Subject: Bench arm with vacuum gripper

We sell automation kit from a catalogue to small packing shops, college workshops and test labs. Customers keep asking for a six-axis collaborative arm with an electric vacuum gripper, to pack and unpack cartons on a bench. Please design one for us. We plan on 2,000 a year.

It should reach 850 mm and carry 5 kg at the tool face, gripper included. Cartons weigh up to 3.5 kg and are picked from above; the smallest top face is 130 × 45 mm. Every joint should run at 180°/s and turn a full turn either way from its zero. The arm should come back to a point within 0.2 mm. Most of these rooms have no compressed air. If the power fails, neither the arm nor the carton may fall. People work beside it without a fence, so it has to notice contact and stop.

One person sets it up, so arm, gripper and six metres of cable must stay under 22 kg. The arm has to meet IP54. It bolts to our bench plate, which has four M8 threads on a 132 mm circle and, midway between threads, two 8 mm dowels facing each other on a 120 mm circle. Our cabinet gives 48 V DC, fused at 12.5 A, and an RS-485 bus. Its emergency stop cuts the 48 V. The arm may draw 325 W at most. The tool face must follow ISO 9409-1-50-4-M6, as customers also bring their own grippers.

We are a turning and milling shop with a hand assembly bench. Castings and mouldings come from outside, and we can look after only a few large casting dies. We have no fixtures for aligning gears or arms. Customers must be able to change a joint with hand tools.

# The design

**What the stretched arm asks of its joints**

With 5 kg at the tool face, the shoulder is close to its worst case when the arm is stretched level with the tool pointing down. The tool's axis then lies 425 + 392 + 95 = 912 mm out. The 5 kg put 5 × 9.81 × 0.912 = 45 N m on the shoulder. I estimate the arm's own share at 54 N m: 8.4 kg at 0.21 m, 2.3 kg at 0.65 m and 2.6 kg at 0.87 m. Together that is 99 N m. Tilting the wrist until the tool face lies furthest out, at 943 mm, adds about 1 N m.

The wrist carries less with the tool hanging down. It is worst off with the tool level and a carton at the end of the gripper.

**Two joint sizes, three of each**

Six joints made to measure would need six housing dies. One size throughout would need one, but its gear and motor weigh about 1.5 kg more than wrist-sized ones. Three of those at about 0.85 m add 38 N m, and the shoulder would need 137 N m. So there are two sizes: Ø116 mm for base, shoulder and elbow, and Ø75 mm for the wrist.

Each housing is a T. The output is at one end of the barrel, a cap closes the other, and a side port takes the neighbouring joint or tube. At 6,000 housings a year of each size, die-cast A380 fits. It asks for walls of about 2.7 mm, drafted cores and ribs round the screws.

**A gear without backlash, set by one chucking**

A 0.2 mm error at 912 mm is 0.75 arcminute. A planetary gear with a few arcminutes of play cannot hold that, so each joint has a hollow strain wave gear of 101:1 with its own crossed roller bearing. A frameless motor sits behind it. The large one gives 1.5 N m × 101 × 0.72 = 109 N m, and I rate the joint at 108 N m, with 150 N m at peak. The small motor could hold 18 N m, but the wrist joint is rated at 11 N m, with 28 N m at peak. At 180°/s the motors turn at 3,030 rpm.

The seats of gear, bearing carrier, stator and rear bearing are bored in one chucking. That replaces the alignment fixture the shop lacks. An optical disc reads the motor shaft, and a magnet ring on the cable tube reads the output.

**Holding the arm when the power goes**

A spring-applied friction brake needs a magnet that pulls against its whole clamping force. Here a sprung pin rises between the four spokes of a steel star instead, and a small solenoid only has to press that pin clear. The star is clamped between bronze washers and slips: 400 N × 0.185 × 2 faces × 13.5 mm = 2 N m, twice the 0.98 N m that the stretched arm puts on the motor shaft. From rest, the motor can turn up to 90° before a spoke meets the pin. That is 0.9° at each joint. With the arm stretched out, shoulder, elbow and first wrist together can let the tool drop by up to 25 mm.

**Couplings that a flat spanner can reach**

Between the large output flange and the housing's mouth there is a gap of 3.5 mm. An M4 × 10 screw cannot be put in through that. The screws therefore stand preset in the next link. Keyholes in the flange pass over their heads, the joint is twisted by 10° (14° in the wrist), and a flat spanner tightens them.

A brake stop can put 2 × 101 / 0.72 = 281 N m on a large coupling. Ten M4 screws at about 3 kN each hold 227 N m by friction. A radial screw in the spigot adds 2.7 kN × 46 mm = 124 N m. A split PTFE ring and a stretched rubber ring close the gap.

**Links beside each other**

With both links in one plane, the forearm could not fold past the upper arm. I set them 121 mm apart, which leaves 42 mm between the tubes. One-piece cast links would take more large dies. Tubes of 6061-T6 need none: Ø84 × 4 mm for the upper arm and Ø75 × 3 mm for the forearm. In a brake stop the upper tube sees about 16 MPa where it is bored for its sleeves (281 N m over 17,100 mm³). Even three times that at a keyway is about 50 MPa, against a yield strength of about 240 MPa, so strength is not the issue. At 99 N m it bends by about 0.5 mrad.

The turned end pieces are bonded into the tubes. Dowels in keyways, and a radial screw at the forearm's far end, set their angles without a fixture. Only the curved elbow is cast, in A356 round a sand core, because a solid core could not be drawn out of the bend. That makes three large casting tools.

**Wires through the middle**

Power and bus run from board to board through the joints' cable tubes, Ø15 mm inside in the large joints and Ø10 mm in the small. Slip rings would allow endless turning, which nobody asks for, and would put sliding contacts in the supply and the bus. Plain wires can twist through one turn either way, over 120 mm of free length in a large joint and 96 mm in a small one. They are tied at both ends, so their crimps do not twist. A 5 A fuse at the elbow protects the thinner wires of the wrist.

**Vacuum made at the hand**

A pump in the foot would need a hose through six turning joints. A small diaphragm pump at the tool avoids it and needs no compressed air, at the price of 0.78 kg of payload, and up to 0.5 kg more for a battery. Pump and valve take 12 W; the tool socket gives 24 V × 0.6 A = 14.4 W. A non-return valve and a normally closed vent valve hold the vacuum when power fails, but only until air leaking through the card has used it up.

One cup would let a long carton swivel. Two Ø38 mm cups, 76 mm apart, cover 114 × 38 mm and pull 2 × 1,134 mm² × 0.06 MPa = 136 N at 0.6 bar. They hang on hollow ABS boxes that also carry the air, moulded in halves and welded.

**Order of assembly and service**

The motor goes into its housing first, then gear and output flange, then brake, encoders and board from the cap side. The arm is built up from the base. Each finished harness is laid in its link while that is open. The caps go on once the tool flange is in place, and the vacuum unit and gripper come last. To change a joint, the user takes off the caps, unplugs the wires and removes the slide rings and the radial screw. The coupling screws are then loosened and the joint twisted off. The upper tube's flanges have ordinary socket screws beside the tube.

**Check against the brief**

- Reach 850 mm: met, 912 mm with the tool pointing down.
- 5 kg at the tool face: met at the wrist, with about 8 N m against 11 N m. Not yet shown at the shoulder: about 100 N m against 108 N m is too close for an estimated arm weight. The links must be weighed and the warm joint's lasting torque measured; if it falls short, the arm must get lighter or the joint stronger.
- Cartons of 3.5 kg from above: as open as the 5 kg, which they keep to as long as the hand, about 1 kg without the battery, stays within 1.5 kg with it. The cups pull four times the load. Grip on dusty card is to be tested.
- Smallest carton 130 × 45 mm: met, 114 × 38 mm.
- 180°/s: missed at full stretch. Lifting the full load there within 325 W allows at best 135°/s, and full speed takes at least 99 × 3.14 / 0.72 = 432 W. More power would not help: the tool would run at 3.14 × 0.912 = 2.9 m/s, too fast beside people. May the joints turn slower there?
- 325 W: not met until the controller has a limit that slows such moves. So far it shares out the cabinet's full 600 W.
- A full turn either way: gears and bearings allow it, and the wires' twist is to be tested. Missed in use: the bench stops the shoulder, the forearm meets the shoulder at about 160° of elbow, and the vacuum unit can meet the arm in some wrist positions. The controller must stop the joints before that, with room left for a hand. Will a full turn do where the way is clear?
- Return within 0.2 mm: to be tested.
- Nothing falls: missed for the carton, as card leaks and nothing renews the vacuum without power. An arm at rest sags by up to 25 mm and is then held with twice the torque it needs. Is that sag allowed? If not, the brake stars need more spokes. Catching the arm at full speed is to be tested. How long a carton stays up is to be tested. A battery of at most 5 − 1 − 3.5 = 0.5 kg in the vacuum unit must run the pump and an alarm until the carton is taken off; its place and running time have to be worked out.
- Contact stop: to be tested. Force is judged from motor current, and gear friction blurs it. The controller must cap the speed at what collision tests show to be harmless, which will cost much of the 180°/s when the arm is stretched out.
- Under 22 kg: met, 19.4 kg by estimate, and at most 19.9 kg with the pump's battery.
- IP54: to be tested on the arm. The vacuum unit is not sealed to it. Does it have to be?
- Bench plate: met, with four M8 bolts on 132 mm and two 8 mm holes on 120 mm, if your dowels stand out by no more than 7 mm.
- Tool face: met, with four M6 threads and a 6 mm dowel on 50 mm, round a Ø31.5 mm pilot.
- Cabinet: met for voltage, fuse (at most 600 W / 48 V = 12.5 A, and 6.8 A once the 325 W limit is in) and bus. A braking arm feeds power back, so the cabinet needs a braking resistor on the arm's side of the emergency stop's contact. Does yours have one?
- Few casting dies, no fixtures, hand tools: met, with three dies, bored seats and keys that align the parts, and a flat spanner and hex keys.

Three weak spots remain. With the tool level, the wrist holds only 2.8 kg on the cups without end, or about 2.6 kg with a battery of 0.5 kg, and more for seconds. There are no hard stops, so only the controller protects the wires from overtwisting. It must keep count of the turns through a power cut, as the magnet rings read the same after each one. Each drive board therefore needs lasting memory for its count, which isn't in the model yet. After a brake has been freed by hand or a joint changed, the user checks the wires and sets the count anew. The wires' free length barely covers a full turn, and their life has to be tested.

The pump's battery and the drive boards' lasting memory are not yet in the model that follows. The limits on power, speed and joint travel have still to be set in the controller. Please don't sell the arm before the battery, the memory and all these limits are in and tested, as people could be hurt without them.

design.py (build123d, millimetres) builds the pieces and their assembly, and ends with product, the parts list, where each made piece names the folder of its shop programs. Its other words: bodies: what moves as one, the first standing still; joins: how the copies of a body hold; joints: a tree, each at 0 in the pose drawn; stops: copies that meet at the end of a range; couples: gears, screws, belts and cables; followers: pushed along until they touch; springs: their two ends; order: each copy with the way it comes from, and how far; show: about six seconds of the product at work; stands: false if it is held, hung or bolted down; mounted: what a wall, door or bench holds; yearly: how many are made in a year; spec: the ratings, loads, sizes and flows of such a product; drives: what moves each axis; tools: tool points with their payload; unit: two parts of one bought reducer or screw; harnesses: wires and cables with their ends, holds and runs, cut to length. Part 1 of 3:

FILE: design.py
"""Six-axis collaborative arm, 850 mm reach and 5 kg payload, with an electric vacuum gripper."""

import math
from functools import cache
from types import SimpleNamespace

from build123d import *


# ---- Axes
SHOULDER_HEIGHT, UPPER_ARM, FOREARM = 89.2, 425, 392.25
SHOULDER_OFFSET, WRIST_OFFSET, WRIST_STEP, TOOL_STEP = 135.85, 109.15, 94.65, 82.3
POSE = (136, -50.6, 36.5, -14.3, -92, -107)
ZERO = (270, 0, 180, -90, 0, 0)  # the controller's zero, arm stretched out level; each axis travels a full turn either way from there
RATIO, TRAVEL, SPEED = 101, 360, 180
PITCH = {2: 0.4, 2.5: 0.45, 3: 0.5, 4: 0.7, 5: 0.8, 6: 1, 8: 1.25}
CLEAR = {2: 2.4, 2.5: 2.9, 3: 3.4, 4: 4.5, 5: 5.5, 6: 6.6, 8: 8.5}
CLOSE, COUNTERBORE = {3: 3.3, 4: 4.3}, {3: 6, 4: 7.5}

# ---- Joint modules: the axis is z, the output faces -z, the cap +z and the port +x
LARGE = SimpleNamespace(
    name="Large", r=58, port=68, out=SHOULDER_OFFSET - 68, end=-60, rim=33, cheek=30,
    screw=4, screws=10, screw_r=50.5, screw_length=10, tap=8, key=8.6, twist=10, flange=3, pilot=46, recess=40, align_screw=16, grease_way=2, grease_slope=35,  # coupling
    gear_r=55, gear_face=-59, gear_ring=-48.5, gear_back=-25, gear_screws=12, gear_screw_r=51, gear_screw_length=35, gear_tap=9.6,  # size 25 gear
    spline_r=42.5, spline_screws=16, spline_screw_r=38.5, spline_screw_length=12, spline_bore=32, cam=12,
    stator_r=42.5, stack=19, rotor_r=28, bearing=(12.5, 18.5, 7), seal_r=17.5, seat_r=14, nose_r=11.5, inner_seal=(11, 14, 4), shaft_bore=9.5, tube=(7.5, 9),
    amps=11.5, peak_amps=16,  # the motor's rating, 1.5 N m or 16 kPa in its air gap, and what the peak torque takes through a gear that passes 72 %
    clutch_r=15.5, clip=(11, 1.2), pin_r=26.5, post_r=37, board_r=45, window=(27, 40, 26), way=17, tie=15.5, guide_r=5,
    sockets=(("MF6", -8, 20, 0), ("GH2", 7, 21, 0), ("MF6", 24, 8, 90), ("GH2", 25, -5.5, 90), ("MR30", 29, -22.4, 90), ("SH2", -33, -6, 90), ("SH5", -3, 37.5, 0), ("DF6", -4, 30, 180)),
    top=66.5, tilt=6, crown=500, edge=13, lid_r=51, lids=((0, 50, 8), (135, 15, 30), (225, 15, 30)))
SMALL = SimpleNamespace(
    name="Small", r=37.5, port=WRIST_STEP - 47, out=47, end=-40.5, rim=23, cheek=20,
    screw=3, screws=8, screw_r=31, screw_length=8, tap=6, key=6.8, twist=14, flange=2.5, pilot=27.5, recess=23.5, align_screw=12, grease_way=1.6, grease_slope=40,  # coupling
    gear_r=35, gear_face=-40.5, gear_ring=-31.5, gear_back=-17, gear_screws=8, gear_screw_r=32, gear_screw_length=25, gear_tap=8.4,  # size 14 gear
    spline_r=25, spline_screws=8, spline_screw_r=22, spline_screw_length=8, spline_bore=18, cam=8,
    stator_r=25, stack=11, rotor_r=14.5, bearing=(8.5, 13, 5), seal_r=12.5, seat_r=9.75, nose_r=7.5, inner_seal=(7.5, 10.5, 3), shaft_bore=6.25, tube=(5, 6),
    amps=2.8, peak_amps=4.3,
    clutch_r=10.5, clip=(7.15, 1), pin_r=19.5, post_r=22, board_r=30, window=(11, 20, 27), way=0, tie=11.5, guide_r=3.5,
    sockets=(("DF6", -4, 16.2, 0), ("GH2", 9.5, 10.3, 0), ("DF6", 14.5, 3.4, 0), ("GH2", 17.7, -3.7, 90), ("PTSM3", 18.7, -12.9, 90), ("SH2", -24.3, -6.3, 90), ("SH5", -15.3, 19, 0)),
    top=58, tilt=2, crown=200, edge=8, lid_r=31, lids=((60, 27.5, 20), (180, 7.5, 40), (300, 27.5, 20)))
# sockets: plug, x, y and angle of J1 to J7, for power and bus through the axis, power and bus through the port, motor, brake and encoder; J8 is the fused supply of the wrists
# clip: groove radius and thickness of the DIN 471 circlip; guide_r: bore of the grommet over the cable tube
SLOPE, CROTCH, WALL, DRAFT, LIP, LIP_STEP, FLAT_RING, STRETCH = 22, 1.5, 2.7, 1.5, 1.3, 0.9, 1.2, 0.55
GASKET, GASKET_FREE, CAP_WALL, CAP_DRAFT, WHITE, PORT_EDGE, GREASE_Z = 1, 1.5, 2, 2, 2.7, 0.5, -3
# Levels and angles inside both sizes
STACK_TOP, WINDING, FLOOR, DECK, BEARING_TOP, WAVE, BOSS_TOP, CARRIER, RELIEF = 1.5, 3.5, 7, 11.5, 15, 0.6, 17, 3, 1
SPIGOT, PILOT_DEEP, SEAL_BOSS, TUBE_GRIP, TUBE_STEP, BUSH, SLIT, SLIDE_PLAY = 5.5, 6, 3.5, 6, 0.25, 2, 0.4, 0.4
CARRIER_STEP, CARRIER_SEAT, TIGHT, ALIGN_HOLE = 0.25, 2.8, 0.02, 3.02  # TIGHT: of press fits, on the radius
STAR_Z, STAR, FRICTION, CLUTCH_SPRING, CLIP_TOP, HUB_Z, HUB_STEP, DISC_Z, DISC_SEAT, SHAFT_TOP = 18, 1.5, 0.5, 1.5, 23.5, 24.3, 0.5, 25.6, 1.5, 27
SPRING_Z, JOURNAL_TOP = STAR_Z + STAR + FRICTION, BEARING_TOP - 0.2
PLATE_Z, PLATE, SPACER, BOARD, MAGNET_Z, MAGNET_HUB = 29.5, 1.5, 5, 1.6, 31.5, 3.8
BOARD_Z = PLATE_Z + PLATE + SPACER
POST_ANGLE, SENSOR_ANGLE, PIN_ANGLE, MOTOR_ANGLE = 30, 105, 225, 328
STROKE, PIN_D, PIN_TAIL, PIN_COLLAR, PIN_FOOT, SPRING_D, SPRING_WIRE, SPRING_FITTED = 2.5, 4, 3, 7.6, 7, 5.3, 0.3, 3.5
SOLENOID_LONG, GROMMET_LIP = 18, 1.5
SPRING_FREE = 8.2  # 0.36 N with the brake on, 0.78 N against the solenoid
BRACKET, BRACKET_HOLES = (6, 17, 12), 11

# ---- Base, tubes and elbow
BASE_R, BASE_RIM, BASE_SEAT, BASE_POCKET, BASE_BOLT_R = 74.5, 16, 11, 31, 66
BASE_TOP, BENCH_BOLT, BENCH_WASHER = SHOULDER_HEIGHT - LARGE.out, 25, 1.6
BASE_FLOOR, BASE_DOWEL_R, GLAND_Z, BASE_FLAT, GLAND_THREAD, GLAND_HIGH, CABLE_D, EARTH_R, LUG = 4, 60, 8, 73.5, 8, 18, 7, 28, 0.8
UPPER_R, UPPER_FLANGE, UPPER_COLLAR = 42, 3, 7
FORE_R, ROOT_R, ROOT_RIM, FORE_SCREW_HOLE = 37.5, 39.5, 2.5, 3.1
UPPER_WALL, FORE_WALL, SLEEVE, ROOT_PILOT, ROOT_SCREW_R, ROOT_WEB, END_LIP = 4, 3, 18, 24, 28, 3.5, 0.8
TUBE_KEY, TUBE_KEY_OUT, UPPER_KEY_IN, KEY_ROOM = 3, 5.5, 4.5, 6  # the dowel that clocks a bonded sleeve in its tube
KEYWAY_LONG, KEYWAY_PAST = TUBE_KEY_OUT + 0.5, 0.1  # the keyway's round end lies past the dowel's axis
ELBOW_OFFSET = SHOULDER_OFFSET + WRIST_STEP - WRIST_OFFSET
BEND_TOP, BEND_PORT, BEND_WALL, BEND_FLANGE = ELBOW_OFFSET - LARGE.out, 70, 4.5, 12
BEND_ROWS = (((LARGE.r, BEND_TOP), (-LARGE.r, BEND_TOP), LARGE.r), ((58, 45), (-56, 0), 56),  # guiding ovals: inner x z, outer x z, half width
             ((62, 40), (0, -38), 44), ((BEND_PORT, 39), (BEND_PORT, -39), 39))
UPPER_TUBE = UPPER_ARM - 2 * (LARGE.port + UPPER_COLLAR)
FORE_TUBE = FOREARM - BEND_PORT - ROOT_RIM - WRIST_STEP - SMALL.end

# ---- Tool flange, ISO 9409-1-50-4-M6; z = 0 on its face, the socket toward +x
TOOL_TOP = TOOL_STEP - SMALL.out
TOOL_RIM_R, TOOL_RIM, TOOL_PILOT_R, TOOL_PILOT, TOOL_BOLT_R = 31.5, 6.5, 15.75, 6.2, 25
TOOL_SOCKET_Z, TOOL_FLAT, TOOL_FLAT_HIGH, TOOL_FLAT_ROUND, TOOL_SINK = 19, 34.5, 16, 2, 7
TOOL_FLOOR, TOOL_BOARD_R, TOOL_BOARD_HOLE_R, TOOL_BOARD_Z = 13, 25.5, 21, 16
TOOL_SOCKETS, TOOL_TIE = (("PH6 side", -13.8, 8.5, 0), ("GH2 side", -2.5, 4, 0), ("GH8 side", 8, 0, 90)), (-8.5, -12)
SOCKET_KEY_R, SOCKET_KEY_FLAT, SOCKET_KEY_LONG, SOCKET_KEY_SUNK = 31, 3.5, 6, 5  # the set screw that clocks the socket
TOOL_NETS = ("AI2", "AI3", "DI1", "DI0", "+24V", "DO1", "DO0", "GND")  # pins 1 to 8 of the M8 socket

# ---- Vacuum generator; z = 0 at its top, the panel toward +x
ADAPTER, ADAPTER_SPIGOT, ADAPTER_BORE_R, ADAPTER_HEAD, ADAPTER_FLAT = 13, 5, 13.75, 8, 31
KEY_ANGLE, KEY_R, KEY_D, KEY_LONG, NOTCH = 100, 31.7, 8, 10, 8.2
GEN_R, GEN_HIGH, GEN_SIDE, GEN_CORNER, GEN_SPLIT, GEN_WALL, GEN_EDGE = 75.75, 88.6, 60.5, 21, -67.5, 2.2, 8
NECK_R, COLLAR_R, COLLAR_DEEP, LOCK_Z, LOCK_DEEP, LOCK_ANGLES, CORNERS = 38, 36.5, 18, -10.5, 3, (70, 180, 290), (60, 180, 300)
COVER, COVER_CENTRE, COVER_R, SOCKET_R, SOCKET_Z = 1.8, 85.8, 37, 62, -15.8
PANEL, PANEL_Z, DISPLAY, DISPLAY_Y, DISPLAY_Z = (61, 34.5), -49.75, (21, 9.5), 0, -43
LAMPS = [(y, z) for y in (-5, 6) for z in (-53.5, -60.5)]
FOOT_R, FOOT_BOLT_R, VENT_R, PIPE_D, PIPE_PITCH = 28, 23, 39, 13.16, 1.337  # pipe thread G1/4
COLLAR_LEDGE, COLLAR_FOOT, FOOT_FLANGE_R, FOOT_TOP, PILLAR_R, TOWER_R, TOWER_Z, STUD_Z = -16.5, -21, 32, -80.5, 26.5, 58.5, -46, (-40, -58)
MANIFOLD_R, MANIFOLD_FLAT, MANIFOLD_TOP, MANIFOLD_Z = 12, 10.5, -66, -72.5
GEN_BOARD, GEN_BOARD_X, GEN_BOARD_Z, GEN_BOARD_HOLES, TAIL, SHEET, STANDOFF = (62, 44), 48, -51, (54, 36), (-22, -47), 1.5, 6
GEN_SOCKETS = (("GH6", 12, -2, 0), ("PH2", -10, -14, 0), ("GH2", 0, -14, 0), ("GH3", 10, -14, 0), ("SH4", -8, 2, 90))
GEN_PINS = {"+24V": 2, "GND": 7, "DO0": 4, "DO1": 6, "DI0": 5, "DI1": 8}  # of the M12 socket
PUMP, PUMP_PAD, PUMP_SLEEVE, PUMP_HOLES, CHECK_VALVE = (30, 72, 32), 3, 2, 36, 16

# ---- Gripper; z = 0 at the generator's foot
QC_NECK_R, QC_NECK, QC_R, QC_LOBE, QC_THICK, QC_RING_R, QC_RING, QC_FLUTES, QC_LOCK = 17.5, 5, 23, 5, 10.5, 20, 10, 16, 4.5
QC_HEAD, QC_PLUG_R, AIR_R, FACE_RING_R, STEM_SCREW_R, NODE_WALL, LINK_R, LINK_BORE_R, LINK_END = 5.5, 9.25, 4, 11.5, 16, 2.5, 8, 5.5, 5.5
QC_SEAL_R, QC_STEP, QC_SEAL_Z, QC_TIP_R, QC_POCKET, QC_DOWEL_R, QC_DOWEL_IN, QC_DOWEL_OUT = 8.75, -6.5, -8.4, 7.5, 3.1, 15.5, 7, 5
NODE, NODE_HIGH, NODE_BALL, NODE_PITCH, NODE_Z, STEM_R, NODE_COVER_R, NODE_COVER = 36, 35, 22.6, 38, -48.5, 17, 13.25, 1.2
SEAM = 0.25
TONGUE_IN, TONGUE, NODE_STEP, DIRECTOR, DIRECTOR_FOOT = 1.3, 1.2, 1.3, 0.4, 0.55  # ultrasonic step joint
STEM = -NODE_Z - QC_NECK - QC_THICK - QC_RING
NIPPLE_HEX, NIPPLE_HIGH, CUP_R, CUP_NECK_R, CUP_HIGH = 14, 6, 19, 7.5, 12
NIPPLE_SEAT_R, NIPPLE_LEAD, NIPPLE_GROOVE, NIPPLE_THREAD, NIPPLE_BOSS = 6.8, 1, 2, 5.5, 9
NIPPLE_STEM = NIPPLE_LEAD + NIPPLE_GROOVE + NIPPLE_THREAD
CUP_LIP, CUP_HOLLOW, CUP_STUD, BEAD_R = 0.75, 4.2, 0.7, 4.6
CARTON = (50, 143, 42)

UP, DOWN = (Align.CENTER, Align.CENTER, Align.MIN), (Align.CENTER, Align.CENTER, Align.MAX)
CUT = Mode.SUBTRACT


def tan(angle):
    return math.tan(math.radians(angle))


def polar(r, angle, *z):
    return (r * math.cos(math.radians(angle)), r * math.sin(math.radians(angle)), *z)


def turned(angle):
    return Rot(0, 0, angle)


def circle_of(r, count, start=0.0, z=0.0, down=False):
    """Places evenly spaced on a circle, x outward; their z points down if asked."""
    return [turned(start + 360 * k / count) * Pos(r, 0, z) * Rot(180 * down, 0, 0) for k in range(count)]


def radial(r, angle, z):
    """A place on a barrel, with z pointing outward."""
    return turned(angle) * Pos(r, 0, z) * Rot(0, 90, 0)


def section(*corners):
    """Half section about z from corners (r, z); a third number chamfers that corner or, if negative, rounds it."""
    with BuildSketch(Plane.XZ) as half:
        with BuildLine():
            Polyline(*[c[:2] for c in corners], close=True)
        make_face()
        for r, z, size in (c for c in corners if len(c) == 3):
            corner = half.vertices().sort_by_distance((r, z, 0))[0]
            chamfer(corner, size) if size > 0 else fillet(corner, -size)
    return half.sketch


def revolved(half):
    with BuildPart() as piece:
        revolve(half)
    return piece.part


def ring(inner, outer, z0, z1):
    return revolved(section((inner, z0), (outer, z0), (outer, z1), (inner, z1)))


def drilled(places, d, depth):
    """Holes into the part being built."""
    with Locations(*places):
        Cylinder(d / 2, depth, align=DOWN, mode=CUT)


def drill_point(d, depth):
    """A short hole that ends in the drill's 118 degree cone."""
    return revolved(section((0, 0), (d / 2, 0), (d / 2, d / 2 * tan(31) - depth), (0, -depth)))


def tapped(places, d, depth):
    """Metric coarse threads, drilled three pitches deeper."""
    r, core, end = d / 2, (d - PITCH[d]) / 2, -depth - 3 * PITCH[d]
    hole = revolved(section((0, 0), (r, 0), (r, -depth), (core, -depth), (core, end), (0, end)))
    with Locations(*places):
        add(hole, mode=CUT)


# ================================================================ Joint modules

def rim_plane(j, above=0.0):
    return Plane((0, 0, j.rim + above), x_dir=(1, 0, tan(SLOPE)), z_dir=(-tan(SLOPE), 0, 1))


def port_face(j):
    return Location(Plane((j.port, 0, 0), x_dir=(0, 0, 1), z_dir=(1, 0, 0)))


def coupling_holes(j, face=Location()):
    return [face * place for place in circle_of(j.screw_r, j.screws, 180 / j.screws)]


def grease_hole(j, face):
    return face * radial(j.r, 0, GREASE_Z)


def grease_port(j, face):
    """Cuts the M3 thread that leads to the pilot bore. An output flange's spigot leads the grease on to its gear; a tube's spigot blanks it off."""
    drilled([grease_hole(j, face) * Pos(0, 0, 1)], 3, j.r - j.pilot + 2)


def align_hole(j):
    """Mouth and depth of the hole in a twist-lock spigot that takes the tip of the grease port's screw."""
    return radial(j.pilot, 0, GREASE_Z - j.out), j.pilot - j.r + j.align_screw + 0.1


def align_seat(j):
    """Cuts that hole. The screw enters only when the coupling is twisted home. It is driven flush in threadlocker, short of the floor, and keeps the coupling from turning back:
    in a large joint its 2.7 kN of shear add 125 N m to the 227 N m of the face's friction, against 281 N m in a brake stop"""
    mouth, depth = align_hole(j)
    drilled([mouth], ALIGN_HOLE, depth)
    drilled([mouth], 2.8, depth + 0.6)


def grease_way(j):
    """Mouth of the slanted hole from the output flange's spigot up into the gear, between two of its screws."""
    return Pos(j.pilot, 0, GREASE_Z - j.out) * Rot(0, 90 + j.grease_slope, 0)


def grease_way_length(j):
    return round((j.gear_face + 2 + 0.43 * j.grease_way + j.out - GREASE_Z) / math.sin(math.radians(j.grease_slope)), 1)


def gear_holes(j, z):
    return circle_of(j.gear_screw_r, j.gear_screws, 0, z, down=True)


def spline_holes(j, z):
    return circle_of(j.spline_screw_r, j.spline_screws, 180 / j.spline_screws, z, down=True)


def flange_screw_seats(j):
    return spline_holes(j, j.gear_face - j.screw - 0.5)


def post_holes(j, z=DECK):
    return circle_of(j.post_r, 3, POST_ANGLE, z)


def lid_holes(j):
    return [turned(angle) * Pos(j.lid_r, 0, z) for angle, z, _ in j.lids]


def cap_seats(j):
    return [turned(angle) * Pos(j.lid_r, 0, z + post + CAP_WALL) for angle, z, post in j.lids]


def pin_place(j, z=0.0):
    return turned(PIN_ANGLE) * Pos(j.pin_r, 0, z)


def sensor_place(j, z=DECK):
    return turned(SENSOR_ANGLE) * Pos(j.pin_r + 2.5, 0, z)


def sensor_holes(j, z=DECK):
    return [sensor_place(j, z) * Pos(0, side * BRACKET_HOLES / 2) for side in (-1, 1)]


@cache
def tee(r, cheek, reach=90):
    """Barrel and port of one diameter, blended by a radius that grows from the crotch to the flat cheek."""
    grow, w = (cheek - CROTCH) / r, math.sqrt(0.5)
    rows = [[(s + f, y, s), (s, y, s), (s, y, s + f)] for s, y, f in ((r, 0, CROTCH), (r, r, CROTCH), (0, r, cheek))]
    blend = Face.make_bezier_surface(rows, [[a * b for b in (1, w, 1)] for a in (1, w, 1)])
    arc = Edge.make_three_point_arc
    barrel = Face.extrude(arc((0, -r, 0), (r, 0, 0), (0, r, 0)), (0, 0, reach)).split(Plane((0, 0, cheek), z_dir=(grow - 1, 0, 1)))
    port = Face.extrude(arc((0, -r, 0), (0, 0, r), (0, r, 0)), (reach, 0, 0)).split(Plane((cheek, 0, 0), z_dir=(1, 0, grow - 1)))
    back = Face.extrude(arc((0, -r, -reach), (-r, 0, -reach), (0, r, -reach)), (0, 0, 2 * reach))
    mid = cheek * (1 - w)
    flat = Face(Wire([Edge.make_line((0, r, -cheek), (0, r, cheek)), *[arc((0, r, s * cheek), (mid, r, s * mid), (cheek, r, 0)) for s in (1, -1)]]))
    upper = [blend, blend.mirror(Plane.XZ), barrel, port, Face(Wire.make_circle(r, Plane.XY.offset(reach)))]
    mouth = Face(Wire.make_circle(r, Plane.YZ.offset(reach)))
    return Solid(Shell([*upper, *[f.mirror(Plane.XY) for f in upper], back, flat, flat.mirror(Plane.XZ), mouth])).fix()


def housing_skin(j, stock=0.0):
    with BuildPart() as skin:
        add(tee(j.r, j.cheek))
        split(bisect_by=rim_plane(j), keep=Keep.BOTTOM)
        split(bisect_by=Plane.YZ.offset(j.port + stock), keep=Keep.BOTTOM)
        split(bisect_by=Plane.XY.offset(j.end - LIP - stock))
    return skin.part


def deck_room(j):
    """What the core from the cap's side leaves free: the room over the deck, and a moat round the motor between the screw ribs"""
    high, boss, floor = j.rim + j.r * tan(SLOPE) + 5, j.bearing[1] + 2.5, j.gear_back + CARRIER + 4.2
    wall = lambda z: j.r - WALL - (high - z) * tan(1)
    lids = {angle: z + 0.5 for angle, z, _ in j.lids}
    ribs = {360 * k / j.gear_screws: j.gear_back + CARRIER + j.gear_tap + j.screw for k in range(j.gear_screws)} | {angle: min(z, DECK - 1.5) for angle, z in lids.items()}
    with BuildPart() as room:
        revolve(section((0, BOSS_TOP), (boss - 0.3, BOSS_TOP, -0.8), (boss, DECK, -0.8), (j.stator_r + 2.5, DECK, -1), (j.stator_r + 3.3, floor, -1), (wall(floor), floor, -1), (wall(high), high), (0, high)))
        for angle, top, start in [*[(a, z, j.stator_r) for a, z in ribs.items()], *[(a, z, j.lid_r) for a, z in lids.items() if z > DECK]]:
            for level in (floor - 1, top):
                with BuildSketch(Plane.XY.offset(level).rotated((0, 0, angle))):
                    SlotCenterPoint((j.r, 0), (start, 0), 5.6 + 2 * (top - level) * tan(0.7) if top > DECK else j.screw + 3 - 2 * (level - floor) * tan(1))
            loft(ruled=True, mode=CUT)
    return room.part


def port_room(j):
    """What the port's core leaves free: pockets between the ribs for screws and grease way, and the window for the wires"""
    z, wide, high = j.window
    with BuildPart() as room:
        for x in (0.45 * j.r, j.port + 2):
            lean = (j.port - x) * tan(1)
            with BuildSketch(Plane(port_face(j)).offset(x - j.port)):
                Circle(j.r - WALL - lean)
                with Locations(*circle_of(j.pilot + 9.5, j.screws, 180 / j.screws), *circle_of(j.pilot + 9.5, 1)):
                    SlotOverall(20 + 2 * lean, j.screw + 2.4 + 2 * lean, mode=CUT)
        loft(ruled=True)
        Cylinder(j.r + 0.3, 4 * j.r, rotation=(0, 0, 180), mode=CUT)
        for x in (0.6 * j.r, j.port):
            lean = 2 * (j.port - x) * tan(DRAFT)
            with BuildSketch(Plane.YZ.offset(x)), Locations((0, z)):
                RectangleRounded(wide - lean, high - lean, 6)
        loft(ruled=True)
        Cylinder(j.r - 4.5, 4 * j.r, rotation=(0, 0, 180), mode=CUT)
    return room.part


def housing_bore(j):
    """Seats of gear, bearing carrier, stator and rear bearing, bored in one chucking"""
    mouth, shoulder, bearing = j.end - LIP, j.gear_back + CARRIER, j.bearing[1]
    step, pilot = shoulder - CARRIER_SEAT, j.gear_r - CARRIER_STEP
    return section((0, mouth), (j.gear_r + 0.3, mouth), (j.gear_r, mouth + 0.3), (j.gear_r, step), (pilot, step + 0.4), (pilot, shoulder),
                   (j.stator_r + 0.5, shoulder), (j.stator_r, shoulder + 0.5), (j.stator_r, STACK_TOP), (j.stator_r - 1, STACK_TOP), (j.stator_r - 1, FLOOR),
                   (bearing + 0.4, FLOOR), (bearing, FLOOR + 0.4), (bearing, BEARING_TOP + WAVE), (bearing - 2, BEARING_TOP + WAVE), (bearing - 2, BOSS_TOP + 1), (0, BOSS_TOP + 1))


def housing(j):
    skin, rooms = housing_skin(j), (deck_room(j), port_room(j))
    bevel = port_face(j) * revolved(section((j.r - PORT_EDGE - 1, 1), (j.r + 1, 1), (j.r + 1, -PORT_EDGE - 1)))
    with BuildPart() as piece:
        add(skin)
        for room in rooms:
            add(room, mode=CUT)
        revolve(housing_bore(j), mode=CUT)
        add(ring(j.r - LIP_STEP, j.r + 1, j.end - LIP - 1, j.end), mode=CUT)  # the lip that carries the flat ring
        add(bevel, mode=CUT)
        drilled([port_face(j)], 2 * j.pilot, PILOT_DEEP)
        tapped(coupling_holes(j, port_face(j)), j.screw, j.tap)
        grease_port(j, port_face(j))
        tapped(gear_holes(j, j.gear_back + CARRIER), j.screw, j.gear_tap)
        drilled([place * Pos(0, 0, 6) for place in lid_holes(j)], 6, 6)
        tapped(lid_holes(j), 3, 6)
        drilled(post_holes(j), 3, DECK - FLOOR)
        drilled(sensor_holes(j), 2.5, DECK - FLOOR)
        drilled([pin_place(j, DECK)], PIN_D, DECK - FLOOR)
        drilled([Pos(polar(j.stator_r - 4.5, MOTOR_ANGLE, DECK))], 6.5, DECK - FLOOR)  # way of the motor leads
    return piece.part


def cap_dome(j, inset):
    """A drafted barrel with a crowned top that rises toward the port."""
    foot = j.r + 0.7 - inset
    r, top, crown = foot - j.top * tan(CAP_DRAFT), j.top - inset, j.crown - inset
    corner = (r, top - crown + math.sqrt(crown**2 - r**2))
    with BuildPart() as dome:
        with BuildSketch(Plane.YZ) as half:
            with BuildLine():
                Polyline((0, top), (0, -5), (foot + 5 * tan(CAP_DRAFT), -5), corner)
                RadiusArc(corner, (0, top), -crown)
            make_face()
            fillet(half.vertices().sort_by_distance((*corner, 0))[0], j.edge - inset)
        revolve()
    return dome.part.solid().transform_geometry(Matrix([[1, 0, 0, 0], [0, 1, 0, 0], [tan(j.tilt), 0, 1, 0]]))


def on_rim(j, r, above=0.0):
    """What the slanted rim cuts from a barrel of radius r."""
    with BuildSketch(rim_plane(j, above)) as oval:
        Ellipse(r / math.cos(math.radians(SLOPE)), r)
    return oval.sketch


def screw_wells(j, grow):
    """Cuts the three wells for the cap screws, open toward the side."""
    for seat in cap_seats(j):
        for z in (-grow, 25):
            with BuildSketch(Plane(seat).offset(z)) as well:
                SlotCenterPoint((8, 0), (0, 0), 6.6 + 1.5 * grow + 2 * z * tan(CAP_DRAFT))
            add(well.sketch)
        loft(ruled=True, mode=CUT)


def cap_outside(j):
    dome, proud = cap_dome(j, 0), cap_dome(j, -0.4)
    with BuildPart() as field:
        with Locations(radial(j.r, 155, 20)):
            Box(29, 13, 10)
        add(proud, mode=Mode.INTERSECT)
    with BuildPart() as outside:
        add(dome)
        if j is SMALL:  # the raised field, and the rib under the rear screw
            add(field.part)
            with Locations((2.2 - j.r, 0, 0)):
                Cone(3.9, 2.1, 50, align=UP)
        split(bisect_by=rim_plane(j, GASKET + 1))
        loft([on_rim(j, j.r + 1.7, GASKET), on_rim(j, j.r + 1.5, GASKET + 3), on_rim(j, j.r - 2.5, GASKET + 6)], ruled=True)
        screw_wells(j, 0)
        drilled(cap_seats(j), CLEAR[3], CAP_WALL)
    return outside.part


def cap_room(j):
    dome = cap_dome(j, CAP_WALL)
    with BuildPart() as room:
        add(dome)
        screw_wells(j, CAP_WALL)
    return room.part


def cap(j):
    outside, room = cap_outside(j), cap_room(j)
    with BuildPart() as piece:
        add(outside)
        add(room, mode=CUT)
    return piece.part


def cap_gasket(j):
    """Closed-cell EPDM foam, flat as cut; the cap squeezes it by a third."""
    with BuildPart() as piece:
        with BuildSketch():
            for r, mode in ((j.r + 0.7, Mode.ADD), (j.r - 2.6, CUT)):
                Ellipse(r / math.cos(math.radians(SLOPE)), r, mode=mode)
        extrude(amount=GASKET_FREE)
    return piece.part


def keyholes(j, z):
    """Cuts the twist-lock slots: heads and washers pass the wide end, and the narrow end clocks the joint"""
    with BuildSketch(Plane.XY.offset(z)) as slots:
        with PolarLocations(0, j.screws, 180 / j.screws):
            SlotArc(Edge.make_circle(j.screw_r, start_angle=0, end_angle=j.twist), CLOSE[j.screw])
        with PolarLocations(j.screw_r, j.screws, 180 / j.screws + j.twist):
            Circle(j.key / 2)
    extrude(slots.sketch, j.flange, mode=CUT)


def seal_floor(j):
    """Level of the inner seal's seat in the output flange."""
    return j.gear_face + SEAL_BOSS - j.inner_seal[2]


def web_level(j):
    """Underside of the output flange's web, which holds the cable tube and, below it, the wire bush."""
    return seal_floor(j) - TUBE_GRIP - BUSH


def output_flange_section(j):
    face, web, bore, bush, seat, top = -j.out, web_level(j), j.tube[1] - TUBE_STEP, j.tube[0] + 1, j.inner_seal[1], j.gear_face + SEAL_BOSS
    spigot, hub, pilot, dish = j.pilot - 0.03, j.pilot, j.spline_bore - 0.03, round(j.recess - (web - face + SPIGOT) / tan(j.grease_slope))
    return section((bush, web, 0.3), (dish, web), (j.recess, face - SPIGOT), (spigot, face - SPIGOT, 0.4), (spigot, face), (j.r - 2, face), (j.r - 2, face + j.flange),
                   (hub, face + j.flange), (hub, j.gear_face), (pilot, j.gear_face), (pilot, j.gear_face + 2, 0.4), (seat + 1.5, j.gear_face + 2), (seat + 1.5, top),
                   (seat, top, 0.3), (seat, seal_floor(j)), (bore, seal_floor(j)), (bore, web + BUSH), (bush, web + BUSH))


def output_flange(j):
    with BuildPart() as piece:
        revolve(output_flange_section(j))
        keyholes(j, -j.out)
        align_seat(j)
        drilled(flange_screw_seats(j), CLEAR[j.screw], j.screw + 0.5)
        drilled([seat * Pos(0, 0, 10) for seat in flange_screw_seats(j)], COUNTERBORE[j.screw], 10)
        drilled([grease_way(j) * Pos(0, 0, 1)], j.grease_way, grease_way_length(j) + 1)
    return piece.part


def cable_tube_section(j):
    """Pressed into the output flange, 0.04 tight; its far end carries the output encoder's magnet. Both mouths are rounded for the wires"""
    (bore, r), shoulder, top = j.tube, seal_floor(j), MAGNET_Z + 2.5
    foot, spigot, nose = shoulder - TUBE_GRIP + 0.1, r - TUBE_STEP + TIGHT, r - TUBE_STEP - 0.03
    return section((bore, foot, -0.4), (spigot, foot, 0.2), (spigot, shoulder), (r, shoulder), (r, MAGNET_Z), (nose, MAGNET_Z), (nose, top, 0.2), (bore, top, -0.4))


def motor_shaft_section(j, stock=0.0):
    """Seats from below: inner seal, wave generator (0.04 tight), outer seal and front bearing (m5), rotor, rear bearing, brake with its circlip, and encoder hub (0.04 tight).
    Both seal tracks are hardened to 52 HRC. The short land over the circlip takes the spring with 7 MPa of shear. stock: left for grinding"""
    end, foot, front, rear = seal_floor(j) + 0.5, j.gear_face + 4, j.gear_back + CARRIER, BEARING_TOP - j.bearing[2]
    track, cam, journal, seat = j.inner_seal[0] - 0.03 + stock, j.nose_r + TIGHT + stock, j.bearing[0] + 0.006 + stock, j.seat_r - 0.03
    nose, hub, groove = j.nose_r - 0.02, j.nose_r - HUB_STEP + TIGHT + stock, CLIP_TOP - j.clip[1] - 0.1
    return section((j.shaft_bore, end), (track, end, 0.4 + stock), (track, foot), (cam, foot + 0.8), (cam, foot + j.cam), (journal, foot + j.cam, 0.4 + stock), (journal, front), (seat, front, 0.3),
                   (seat, STACK_TOP), (j.seat_r + 1, STACK_TOP), (j.seat_r + 1, STACK_TOP + 3), (j.seat_r, STACK_TOP + 3), (j.seat_r, rear), (journal, rear),
                   (journal, JOURNAL_TOP, 0.3 + stock), (nose, JOURNAL_TOP), (nose, groove), (j.clip[0], groove), (j.clip[0], CLIP_TOP), (nose, CLIP_TOP),
                   (nose, HUB_Z), (hub, HUB_Z), (hub, SHAFT_TOP, 0.3 + stock), (j.shaft_bore, SHAFT_TOP))


def brake_backing_section(j):
    """Bonded on the shaft. It backs the whole of the lower friction washer, and its foot stands on the bearing's inner ring alone"""
    foot, top = j.bearing[0] + 1.2, STAR_Z - FRICTION
    return section((j.nose_r, BEARING_TOP, 0.3), (foot, BEARING_TOP), (foot, BEARING_TOP + 0.5), (j.clutch_r, BEARING_TOP + 0.5), (j.clutch_r, top), (j.nose_r, top))


def bearing_carrier_section(j):
    (_, outer, wide), top, rim = j.bearing, j.gear_back + CARRIER, j.gear_r - CARRIER_STEP + TIGHT  # it passes the gear's seat and is pressed into its own, without play
    floor, seat = top - wide, outer + 0.005  # the locating bearing is bonded in, as warm aluminium would lose a press fit
    return section((seat, top, 0.3), (rim, top, 0.4), (rim, j.gear_back), (outer + 3, j.gear_back), (outer + 3, floor - 5, 0.4), (j.seal_r, floor - 5, 0.4),
                   (j.seal_r, floor - 1), (outer - 1.5, floor - 1), (outer - 1.5, floor), (seat, floor))


def carrier_relief(j):
    """Radii between which the flexspline's diaphragm has room to wave."""
    return j.bearing[1] + 3, j.spline_r + 0.5


def bearing_carrier(j):
    """Lies between the gear's flange and the housing's shoulder, so the gear screws clamp it"""
    relief = ring(*carrier_relief(j), j.gear_back, j.gear_back + RELIEF)
    with BuildPart() as piece:
        revolve(bearing_carrier_section(j))
        add(relief, mode=CUT)
        drilled(gear_holes(j, j.gear_back), CLEAR[j.screw], CARRIER)
    return piece.part


def brake_star_outline(j):
    with BuildSketch() as outline:
        for angle in (0, 90):
            RectangleRounded(2 * j.pin_r - PIN_D - 0.8, 4.5, 1, rotation=angle)
        Circle(j.nose_r + 4.5)
        fillet([v for v in outline.vertices() if Vector(v).length < j.nose_r + 5], 2)
        Circle(j.nose_r + 0.15, mode=CUT)
    return outline.sketch


def brake_star(j):
    with BuildPart() as piece:
        extrude(brake_star_outline(j), STAR)
    return piece.part


def encoder_hub_section(j):
    """Pressed on the shaft's ground end, against a shoulder and clear of the brake; its spigot, which the press swells, then centres the code disc within 0.01"""
    bore, spigot = j.nose_r - HUB_STEP, j.nose_r + DISC_SEAT - TIGHT
    return section((bore, HUB_Z, 0.15), (j.nose_r + 4, HUB_Z), (j.nose_r + 4, DISC_Z), (spigot, DISC_Z), (spigot, SHAFT_TOP, 0.3), (bore, SHAFT_TOP))


def magnet_screw(j):
    return radial(j.tube[1] + 4, 0, MAGNET_Z - 1.5)


def wire_ways(j):
    """Notches in plate and board: link wires, motor leads and encoder lead."""
    return [polar(j.board_r + 3, angle) for angle in (j.way, MOTOR_ANGLE, SENSOR_ANGLE)]


def tie_places(j):
    """Posts to which the link wires are tied, at the cable tube and at the way to the port"""
    return polar(j.tube[0] + 3.5, 90), polar(j.board_r - 5.5, j.way)


def deck_outline(j):
    """Outline that inner plate and drive board share."""
    with BuildSketch() as outline:
        Circle(j.board_r)
        with Locations(*wire_ways(j)):
            Circle(6, mode=CUT)
        if j is SMALL:
            with Locations(*[polar(j.lid_r, angle) for angle, _, _ in j.lids]):
                Circle(4, mode=CUT)
        Circle(j.tube[0], mode=CUT)
        with Locations(*post_holes(j, 0)):
            Circle(1.6, mode=CUT)
    return outline.sketch


def inner_plate(j):
    with BuildPart() as piece:
        extrude(deck_outline(j), PLATE)
        drilled([pin_place(j, PLATE)], 6.2, PLATE)
        drilled([Pos(0, 0, PLATE)], 2 * j.tube[1] + 13, PLATE)  # it lifts off over the magnet ring
    return piece.part


def slide_ring_section(j):
    """z = 0 on the coupling face, which it wipes. It floats under the housing's lip, with its play beneath the flat ring"""
    bore, top = j.r - 1.7, j.out + j.end - LIP - SLIDE_PLAY
    return section((bore, 0), (j.r - 0.1, 0), (j.r - 0.1, WHITE), (j.r - LIP_STEP, WHITE), (j.r - LIP_STEP, top), (bore, top))


def slide_ring(j):
    with BuildPart() as piece:
        revolve(slide_ring_section(j))
        with Locations((j.r, 0)):
            Box(6, SLIT, 20, mode=CUT)  # sawn through, so that it springs over the flange; the flat ring draws the cut shut
    return piece.part


def flat_ring(j):
    """Drawn as moulded, under the size of the two seats that it is stretched onto; 0.2 wider than the room between their shoulders,
    it presses the slide ring on the turning face."""
    bore = j.r - LIP_STEP - STRETCH
    return ring(bore, bore + FLAT_RING, WHITE - 0.2, j.out + j.end)


def drive_board(j):
    with BuildPart() as piece:
        extrude(deck_outline(j), BOARD)
        with BuildSketch(Plane(pin_place(j))):  # room for the solenoid
            SlotCenterPoint((6, 0), (0, 0), 13.5) if j is SMALL else Circle(6.75)
        extrude(amount=BOARD, mode=CUT)
        drilled([Pos(*place, BOARD) for place in tie_places(j)], 2, BOARD)
    return piece.part


def brake_pin_section():
    """The shank runs in the deck and the tail in the solenoid's nose; the star strikes the collar."""
    r, tail, collar, step, top = PIN_D / 2 - 0.06, PIN_TAIL / 2 - 0.06, DECK + SPRING_FITTED, PLATE_Z - 4 - STROKE, PLATE_Z + PLATE
    return section((0, PIN_FOOT), (r, PIN_FOOT, 0.3), (r, collar, -0.4), (PIN_COLLAR / 2, collar), (PIN_COLLAR / 2, collar + STROKE, 0.3), (r, collar + STROKE, -0.4),
                   (r, step - 1), (tail, step), (tail, top, 0.3), (0, top))


def make_brake_pin():
    return revolved(brake_pin_section())


def make_brake_spring():
    return ring(SPRING_D / 2 - SPRING_WIRE, SPRING_D / 2, 0, SPRING_FITTED)


def make_sensor_bracket():
    with BuildPart() as piece:
        Box(*BRACKET, align=UP)
        drilled([Pos(0, side * BRACKET_HOLES / 2, BRACKET[2]) for side in (-1, 1)], CLEAR[2.5], BRACKET[2])
    return piece.part


def make_large_housing():
    return housing(LARGE)


def make_small_housing():
    return housing(SMALL)


def make_large_cap():
    return cap(LARGE)


def make_small_cap():
    return cap(SMALL)


def make_large_cap_gasket():
    return cap_gasket(LARGE)


def make_small_cap_gasket():
    return cap_gasket(SMALL)


def make_large_output_flange():
    return output_flange(LARGE)


def make_small_output_flange():
    return output_flange(SMALL)


def make_large_cable_tube():
    return revolved(cable_tube_section(LARGE))


def make_small_cable_tube():
    return revolved(cable_tube_section(SMALL))


def make_large_motor_shaft():
    return revolved(motor_shaft_section(LARGE))


def make_small_motor_shaft():
    return revolved(motor_shaft_section(SMALL))


def make_large_bearing_carrier():
    return bearing_carrier(LARGE)


def make_small_bearing_carrier():
    return bearing_carrier(SMALL)


def make_large_brake_backing():
    return revolved(brake_backing_section(LARGE))


def make_small_brake_backing():
    return revolved(brake_backing_section(SMALL))


def make_large_brake_star():
    return brake_star(LARGE)


def make_small_brake_star():
    return brake_star(SMALL)


def make_large_encoder_hub():
    return revolved(encoder_hub_section(LARGE))


def make_small_encoder_hub():
    return revolved(encoder_hub_section(SMALL))


def make_large_inner_plate():
    return inner_plate(LARGE)


def make_small_inner_plate():
    return inner_plate(SMALL)


def make_large_slide_ring():
    return slide_ring(LARGE)


def make_small_slide_ring():
    return slide_ring(SMALL)


def make_large_flat_ring():
    return flat_ring(LARGE)


def make_small_flat_ring():
    return flat_ring(SMALL)


def make_large_drive_board():
    return drive_board(LARGE)


def make_small_drive_board():
    return drive_board(SMALL)


# ================================================================ Base, tubes, elbow and tool flange

BASE_FACE = Pos(0, 0, BASE_TOP) * turned(-18)
GLAND, EARTH = radial(BASE_FLAT, 90, GLAND_Z), Pos(EARTH_R, 0, BASE_FLOOR)
BASE_BOLTS, BASE_DOWELS = circle_of(BASE_BOLT_R, 4, 45, BASE_SEAT), circle_of(BASE_DOWEL_R, 2, down=True)
BEND_FACE, BEND_MOUTH = Pos(0, 0, BEND_TOP), Location(Plane((BEND_PORT, 0, 0), x_dir=(0, 0, 1), z_dir=(1, 0, 0)))
BEND_GREASE = grease_hole(LARGE, BEND_FACE)
ROOT_HOLES = circle_of(ROOT_SCREW_R, 8, 22.5)
FORE_SCREW, END_RING_SCREW = radial(FORE_R, 0, FORE_TUBE - 8), radial(FORE_R, 180, SMALL.end + 8)
UPPER_KEY, ROOT_KEY = Pos(UPPER_R - UPPER_WALL + 0.5, 0, UPPER_COLLAR), Pos(FORE_R - FORE_WALL + 0.5, 0, ROOT_RIM)
TOOL_FACE = Pos(0, 0, TOOL_TOP) * turned(180)
TOOL_SOCKET, SOCKET_KEY = radial(TOOL_FLAT, 0, TOOL_SOCKET_Z), Pos(SOCKET_KEY_R, 0, TOOL_TOP)
TOOL_BOLTS, TOOL_PIN = circle_of(TOOL_BOLT_R, 4, 45, down=True), circle_of(TOOL_BOLT_R, 1, down=True)
TOOL_BOARD_HOLES = circle_of(TOOL_BOARD_HOLE_R, 2, 90)


def base_plate_section():
    return section((0, 0), (BASE_R, 0, 0.5), (BASE_R, BASE_RIM, 0.8), (LARGE.r, BASE_RIM, -1.5), (LARGE.r, BASE_TOP, 0.5), (LARGE.pilot, BASE_TOP, 0.4), (LARGE.pilot, BASE_FLOOR), (0, BASE_FLOOR))


def base_pockets():
    """Flats for the four bolt heads; the two on the right share one."""
    with BuildSketch(Plane.XY.offset(BASE_SEAT)) as pockets:
        with Locations((BASE_POCKET + 30, 0)):
            Rectangle(60, 2 * BASE_POCKET + 100)
        with Locations(*[(-BASE_POCKET - 25, side * (BASE_POCKET + 25)) for side in (-1, 1)]):
            Rectangle(50, 50)
        Circle(LARGE.r + 0.1, mode=CUT)
        fillet([v for v in pockets.vertices() if math.hypot(v.X, v.Y) < LARGE.r + 1 and abs(v.Y) > 1], 10.5)
    return pockets.sketch


def make_base_plate():
    with BuildPart() as piece:
        revolve(base_plate_section())
        extrude(base_pockets(), BASE_TOP, mode=CUT)
        drilled(BASE_BOLTS, CLEAR[8], BASE_SEAT)
        drilled(BASE_DOWELS, 8, 7)
        drilled(BASE_DOWELS, 7.8, 7.6)
        tapped(coupling_holes(LARGE, BASE_FACE), LARGE.screw, LARGE.tap)
        grease_port(LARGE, BASE_FACE)
        with Locations(GLAND):  # seat, M12 x 1.5 thread and wire way of the cable gland
            Box(2 * BASE_RIM, 30, 2, align=UP, mode=CUT)
        drilled([GLAND], 12, GLAND_THREAD + 2.5)
        drilled([GLAND], 10.5, GLAND_THREAD + 7)
        drilled([GLAND], CABLE_D + 0.5, BASE_FLAT - LARGE.pilot + 1)
        drilled([EARTH], 3, BASE_FLOOR)
    return piece.part


def tube_section(r, wall, length):
    """Both ends are bored for a bonded sleeve."""
    bore, seat = r - wall, r - wall + 0.5
    return section((seat, 0, 0.4), (r, 0, 0.3), (r, length, 0.3), (seat, length, 0.4), (seat, length - SLEEVE - 1), (bore, length - SLEEVE - 2), (bore, SLEEVE + 2), (seat, SLEEVE + 1))


def keyway(key, z):
    """Cuts a keyway in a tube's bore, at its end z"""
    with BuildSketch(Plane.XY.offset(z)) as slot:
        SlotCenterPoint((key.position.X - 2, 0), (key.position.X + KEYWAY_PAST, 0), TUBE_KEY)
    extrude(slot.sketch, KEYWAY_LONG, both=True, mode=CUT)


def key_seat(key, depth):
    """Cuts a gap in a sleeve, and the reamed hole for the key at its foot"""
    with BuildSketch(Plane(key)) as gap:
        SlotCenterToCenter(KEY_ROOM, KEY_ROOM)
    extrude(gap.sketch, SLEEVE, mode=CUT)
    drilled([key], TUBE_KEY, depth)
    drilled([key], TUBE_KEY - 0.2, depth + 0.6)


def make_upper_tube():
    """Its two keyways lie in line, and set the elbow's axis parallel to the shoulder's."""
    with BuildPart() as piece:
        revolve(tube_section(UPPER_R, UPPER_WALL, UPPER_TUBE))
        for end in (0, UPPER_TUBE):
            keyway(UPPER_KEY, end)
    return piece.part


def upper_flange_section():
    sleeve, spigot = UPPER_R - UPPER_WALL + 0.44, LARGE.pilot - 0.03
    return section((sleeve - 3, -SPIGOT, 0.8), (spigot, -SPIGOT, 0.5), (spigot, 0), (LARGE.r, 0), (LARGE.r, UPPER_FLANGE, 0.8), (UPPER_R, UPPER_FLANGE, -3), (UPPER_R, UPPER_COLLAR),
                   (sleeve, UPPER_COLLAR), (sleeve, UPPER_COLLAR + SLEEVE, 0.6), (sleeve - 3, UPPER_COLLAR + SLEEVE, 0.8))


def make_upper_flange():
    with BuildPart() as piece:
        revolve(upper_flange_section())
        drilled(coupling_holes(LARGE, Pos(0, 0, UPPER_FLANGE)), CLOSE[4], UPPER_FLANGE)
        key_seat(UPPER_KEY, UPPER_KEY_IN)
    return piece.part


def bend_body(wall=0.0):
    """Ovals fanned round the inside of the corner, from the elbow's output to the forearm."""
    flanks, mouths = [], []
    for side in (1, -1):
        rows = []
        for (xi, zi), (xo, zo), half in BEND_ROWS:
            across, bulge = Vector(xo - xi, 0, zo - zi).normalized() * wall, Vector(0, 2 * side * (half - wall))
            inner, outer = Vector(xi, 0, zi) + across, Vector(xo, 0, zo) - across
            rows.append([inner, inner + bulge, outer + bulge, outer])
        flanks.append(Face.make_bezier_surface(rows, [[3, 1, 1, 3]] * len(rows)))
        mouths.append([Edge.make_three_point_arc(a, (a + b + c + d) / 4, d) for a, b, c, d in (rows[0], rows[-1])])
    return Solid(Shell([*flanks, *[Face(Wire(arcs)) for arcs in zip(*mouths)]])).fix()


def bend_room():
    """The sand core's body; it stops short of both mouths and leaves a screw flange there"""
    body = bend_body(BEND_WALL)
    with BuildPart() as room:
        add(body)
        split(bisect_by=Plane(BEND_FACE).offset(-BEND_FLANGE), keep=Keep.BOTTOM)
        split(bisect_by=Plane(BEND_MOUTH).offset(-BEND_FLANGE), keep=Keep.BOTTOM)
    return room.part


def make_elbow_bend():
    body, room = bend_body(), bend_room()
    with BuildPart() as piece:
        add(body)
        add(room, mode=CUT)
        for face, r in ((BEND_FACE, LARGE.pilot), (BEND_MOUTH, ROOT_PILOT)):
            drilled([face], 2 * r - 2.4, BEND_FLANGE + 1)
            drilled([face], 2 * r, PILOT_DEEP)
        tapped(coupling_holes(LARGE, BEND_FACE), LARGE.screw, LARGE.tap)
        tapped([BEND_MOUTH * place for place in ROOT_HOLES], 4, LARGE.tap)
        drilled([BEND_GREASE * Pos(0, 0, 3)], 6, 3)
        grease_port(LARGE, BEND_FACE)
    return piece.part


def forearm_root_section():
    sleeve, spigot, top = FORE_R - FORE_WALL + 0.44, ROOT_PILOT - 0.03, ROOT_RIM + SLEEVE
    return section((spigot - 3, -SPIGOT, 0.8), (spigot, -SPIGOT, 0.5), (spigot, 0), (ROOT_R, 0, 0.3), (ROOT_R, ROOT_RIM, 1), (sleeve, ROOT_RIM), (sleeve, top, 0.6), (sleeve - 2.5, top, 0.5),
                   (sleeve - 2.5, ROOT_WEB), (spigot - 3, ROOT_WEB, 0.8))


def make_forearm_root():
    with BuildPart() as piece:
        revolve(forearm_root_section())
        drilled([Pos(0, 0, ROOT_WEB) * place for place in ROOT_HOLES], CLOSE[4], ROOT_WEB)
        key_seat(ROOT_KEY, ROOT_RIM)
    return piece.part

def make_forearm_tube():
    with BuildPart() as piece:
        revolve(tube_section(FORE_R, FORE_WALL, FORE_TUBE))
        drilled([FORE_SCREW * Pos(0, 0, 1)], FORE_SCREW_HOLE, 5)  # the screw in it clocks the forearm's end
        keyway(ROOT_KEY, 0)
    return piece.part


def forearm_end_section():
    """Ends the tube in the same twist-lock flange as a small joint's output. Its lip is shorter, so that the loosened screws' heads pass under it"""
    j, sleeve = SMALL, FORE_R - FORE_WALL + 0.44
    face, spigot, lip, bore, web = -j.out, j.pilot - 0.03, j.r - LIP_STEP, j.pilot - 3.5, j.end + 2
    return section((bore, face - SPIGOT, 0.8), (spigot, face - SPIGOT, 0.5), (spigot, face), (j.r - 2, face), (j.r - 2, face + j.flange), (j.pilot, face + j.flange), (j.pilot, j.end - END_LIP),
                   (lip, j.end - END_LIP), (lip, j.end), (sleeve, j.end), (sleeve, j.end + SLEEVE, 0.6), (sleeve - 3, j.end + SLEEVE, 0.5), (sleeve - 3, web), (bore, web, 0.8))


def make_forearm_end():
    with BuildPart() as piece:
        revolve(forearm_end_section())
        keyholes(SMALL, -SMALL.out)
        align_seat(SMALL)
        drilled([END_RING_SCREW], 3, 7)
    return piece.part


def tool_flange_section():
    return section((0, TOOL_PILOT), (TOOL_PILOT_R, TOOL_PILOT), (TOOL_PILOT_R, 0, 0.5), (TOOL_RIM_R - 0.03, 0, 0.5), (TOOL_RIM_R - 0.03, TOOL_RIM, -1), (SMALL.r, TOOL_RIM, 1), (SMALL.r, TOOL_TOP, 0.6),
                   (SMALL.pilot, TOOL_TOP, 0.4), (SMALL.pilot, TOOL_FLOOR), (0, TOOL_FLOOR))


def make_tool_flange():
    with BuildPart() as piece:
        revolve(tool_flange_section())
        with BuildSketch(Plane.XZ), Locations((TOOL_FLAT + 5, TOOL_SOCKET_Z)):
            RectangleRounded(10, TOOL_FLAT_HIGH, TOOL_FLAT_ROUND)
        extrude(amount=SMALL.r, both=True, mode=CUT)
        drilled([TOOL_SOCKET], 8, 8)  # M8 x 0.5
        drilled([SOCKET_KEY], CLEAR[3], SOCKET_KEY_SUNK)
        drilled([SOCKET_KEY], 3, TOOL_TOP - TOOL_SOCKET_Z)
        tapped(TOOL_BOLTS, 6, 8.5)
        with Locations(*TOOL_BOLTS):
            Cone(TOOL_SINK / 2 - 1, TOOL_SINK / 2, 1, align=DOWN, mode=CUT)
        drilled(TOOL_PIN, 6, 6.2)
        drilled(TOOL_PIN, 5.8, 6.8)
        tapped(coupling_holes(SMALL, TOOL_FACE), SMALL.screw, SMALL.tap)
        grease_port(SMALL, TOOL_FACE)
        tapped([Pos(0, 0, TOOL_FLOOR) * place for place in TOOL_BOARD_HOLES], 2.5, 4.2)
    return piece.part


def make_tool_board():
    with BuildPart() as piece:
        Cylinder(TOOL_BOARD_R, BOARD, align=UP)
        drilled([Pos(0, 0, BOARD) * place for place in TOOL_BOARD_HOLES], 2.7, BOARD)
        drilled([Pos(*TOOL_TIE, BOARD)], 2, BOARD)
    return piece.part


# ================================================================ Vacuum generator

ADAPTER_BOLTS = circle_of(TOOL_BOLT_R, 4, 45, -ADAPTER, down=True)
ADAPTER_PINS = [turned(angle) * Pos(TOOL_BOLT_R, 0, -ADAPTER) * Rot(180, 0, 0) for angle in (-90, 0, 90)]
KEY = Pos(polar(KEY_R, KEY_ANGLE, COLLAR_FOOT))
LOCKS = [radial(COLLAR_R, angle, LOCK_Z) for angle in LOCK_ANGLES]
LOCK_HOLES = [radial(ADAPTER_FLAT, angle, LOCK_Z + COLLAR_DEEP - ADAPTER) for angle in LOCK_ANGLES]
LOCK_HOLE, LOCK_POINT = 5.1, LOCK_DEEP + 1.9 * tan(31)  # the screw's tip seats in the drill's cone
PILLARS, PUMP_SCREWS = circle_of(PILLAR_R, 4, 45), circle_of(PUMP_HOLES / 2, 2, 90)
COLLAR_SCREWS = [Pos(0, 0, -COLLAR_DEEP) * place for place in PILLARS + PUMP_SCREWS]
FOOT_BOLTS = circle_of(FOOT_BOLT_R, 4, 0, -GEN_HIGH, down=True)
MANIFOLD_PORTS = [radial(MANIFOLD_FLAT, angle, MANIFOLD_Z) for angle in (90, 180, 270)]
TOWERS = circle_of(TOWER_R, 3, CORNERS[0] + 13.5, TOWER_Z)
GEN_SOCKET = turned(CORNERS[0]) * Pos(SOCKET_R, 0, SOCKET_Z)
STUDS = [radial(GEN_R - COVER, angle, z) for angle in CORNERS for z in STUD_Z]
VENT = Pos(polar(VENT_R, 135, -GEN_HIGH))
PANEL_BOARD = Location(Plane((GEN_BOARD_X, 0, GEN_BOARD_Z), x_dir=(0, 1, 0), z_dir=(1, 0, 0)))
PANEL_BOARD_HOLES = [Pos(a * GEN_BOARD_HOLES[0] / 2, b * GEN_BOARD_HOLES[1] / 2) for a in (-1, 1) for b in (-1, 1)]


def adapter_section():
    """z = 0 on the tool face; spigot and holes to ISO 9409-1-50-4-M6."""
    r, spigot = TOOL_RIM_R - 0.04, TOOL_PILOT_R - 0.03
    return section((ADAPTER_BORE_R, -ADAPTER, 0.4), (r, -ADAPTER, 0.5), (r, 0, 0.3), (spigot, 0), (spigot, ADAPTER_SPIGOT, 0.5), (ADAPTER_BORE_R, ADAPTER_SPIGOT, 0.4))


def make_adapter():
    hole = drill_point(LOCK_HOLE, LOCK_POINT)
    with BuildPart() as piece:
        revolve(adapter_section())
        drilled(ADAPTER_BOLTS, CLEAR[6], ADAPTER)
        drilled(ADAPTER_BOLTS, 10.5, ADAPTER_HEAD)
        drilled(ADAPTER_PINS, 6.1, ADAPTER)
        with Locations(*LOCK_HOLES):  # the generator hangs on three screws that enter here
            Box(40, 20, 3, align=UP, mode=CUT)
            add(hole, mode=CUT)
        drilled([Pos(polar(KEY_R, KEY_ANGLE))], NOTCH, ADAPTER)  # the collar's key sets the screws within 0.15 of their holes
    return piece.part


def collar_section():
    return section((0, COLLAR_FOOT), (COLLAR_R + 3, COLLAR_FOOT, 0.4), (COLLAR_R + 3, COLLAR_LEDGE, 0.3), (COLLAR_R, COLLAR_LEDGE), (COLLAR_R, 0, 0.5), (TOOL_RIM_R, 0, 0.8), (TOOL_RIM_R, -COLLAR_DEEP), (0, -COLLAR_DEEP))


def make_collar():
    with BuildPart() as piece:
        revolve(collar_section())
        drilled([place * Pos(0, 0, 1) for place in LOCKS], 5, 8)
        drilled(COLLAR_SCREWS, CLEAR[3], 4)
        with Locations(*COLLAR_SCREWS):
            Cone(0.4, 3.4, 3, align=DOWN, mode=CUT)
        drilled([KEY * Rot(180, 0, 0)], KEY_D, KEY_LONG)
        drilled([KEY * Rot(180, 0, 0)], KEY_D - 0.2, KEY_LONG + 0.6)
    return piece.part


def foot_plate_section():
    ledge = GEN_WALL - GEN_HIGH
    return section((0, -GEN_HIGH), (FOOT_R, -GEN_HIGH, 0.4), (FOOT_R, ledge), (FOOT_FLANGE_R, ledge), (FOOT_FLANGE_R, FOOT_TOP, 0.4), (MANIFOLD_R, FOOT_TOP), (MANIFOLD_R, MANIFOLD_TOP, 0.5), (0, MANIFOLD_TOP))


def make_foot_plate():
    port = [Pos(0, 0, -GEN_HIGH) * Rot(180, 0, 0)]
    with BuildPart() as piece:
        revolve(foot_plate_section())
        drilled(FOOT_BOLTS, 4, GEN_HIGH + FOOT_TOP)
        drilled(port, PIPE_D, 7)
        drilled(port, 11.8, 10)
        drilled(port, 6, GEN_HIGH + MANIFOLD_Z + 3)
        with Locations(*MANIFOLD_PORTS):  # the boss is the manifold for pump, sensor and valve
            Box(2 * (MANIFOLD_Z - FOOT_TOP - 1), 20, 3, align=UP, mode=CUT)
        drilled(MANIFOLD_PORTS, 5, 5.5)
        drilled(MANIFOLD_PORTS, 4.2, MANIFOLD_FLAT - 1)
        tapped([Pos(0, 0, FOOT_TOP) * place for place in PILLARS], 3, 5.3)
    return piece.part


def gen_plan(inset, z):
    """The rounded triangle: three side arcs tangent to three corner arcs."""
    hub, rise = GEN_R - GEN_CORNER, GEN_SIDE - GEN_CORNER
    behind = (hub**2 - rise**2) / (2 * rise - hub)
    centre = Vector(polar(hub, 60))
    x, y, _ = centre + (centre + Vector(behind, 0)).normalized() * (GEN_CORNER - inset)
    r, spread = math.hypot(x, y), math.degrees(math.atan2(y, x))
    with BuildSketch(Plane.XY.offset(z)) as plan:
        with BuildLine():
            for side in (0, 120, 240):
                ThreePointArc(polar(r, side - spread), polar(GEN_SIDE - inset, side), polar(r, side + spread))
                ThreePointArc(polar(r, side + spread), polar(GEN_R - inset, side + 60), polar(r, side + 120 - spread))
        make_face()
    return plan.sketch


@cache
def gen_half(way, inset=0.0):
    """The body above (1) or below (-1) the split: the drafted plan, trimmed by a cone, with its edge rounded."""
    top, foot = 1.03 * inset, 1.18 * inset
    if way > 0:
        cone = section((0, -100), (90, -100), (90, -26 - top), (NECK_R - 6, -11.5 - top), (0, -11.5 - top))
    else:
        cone = section((0, 0), (0, inset - GEN_HIGH), (52 - 0.3 * inset, inset - GEN_HIGH), (90, foot - 65), (90, 0))
    with BuildPart() as half:
        extrude(gen_plan(inset, GEN_SPLIT), way * 65, taper=1)
        revolve(cone, mode=Mode.INTERSECT)
        crease = [e for e in half.edges() if e.geom_type != GeomType.LINE and all(abs((e @ t).Z - GEN_SPLIT) > 1 and math.hypot((e @ t).X, (e @ t).Y) > 53 for t in (0, 1))]
        fillet(crease, GEN_EDGE - inset)
    return half.part
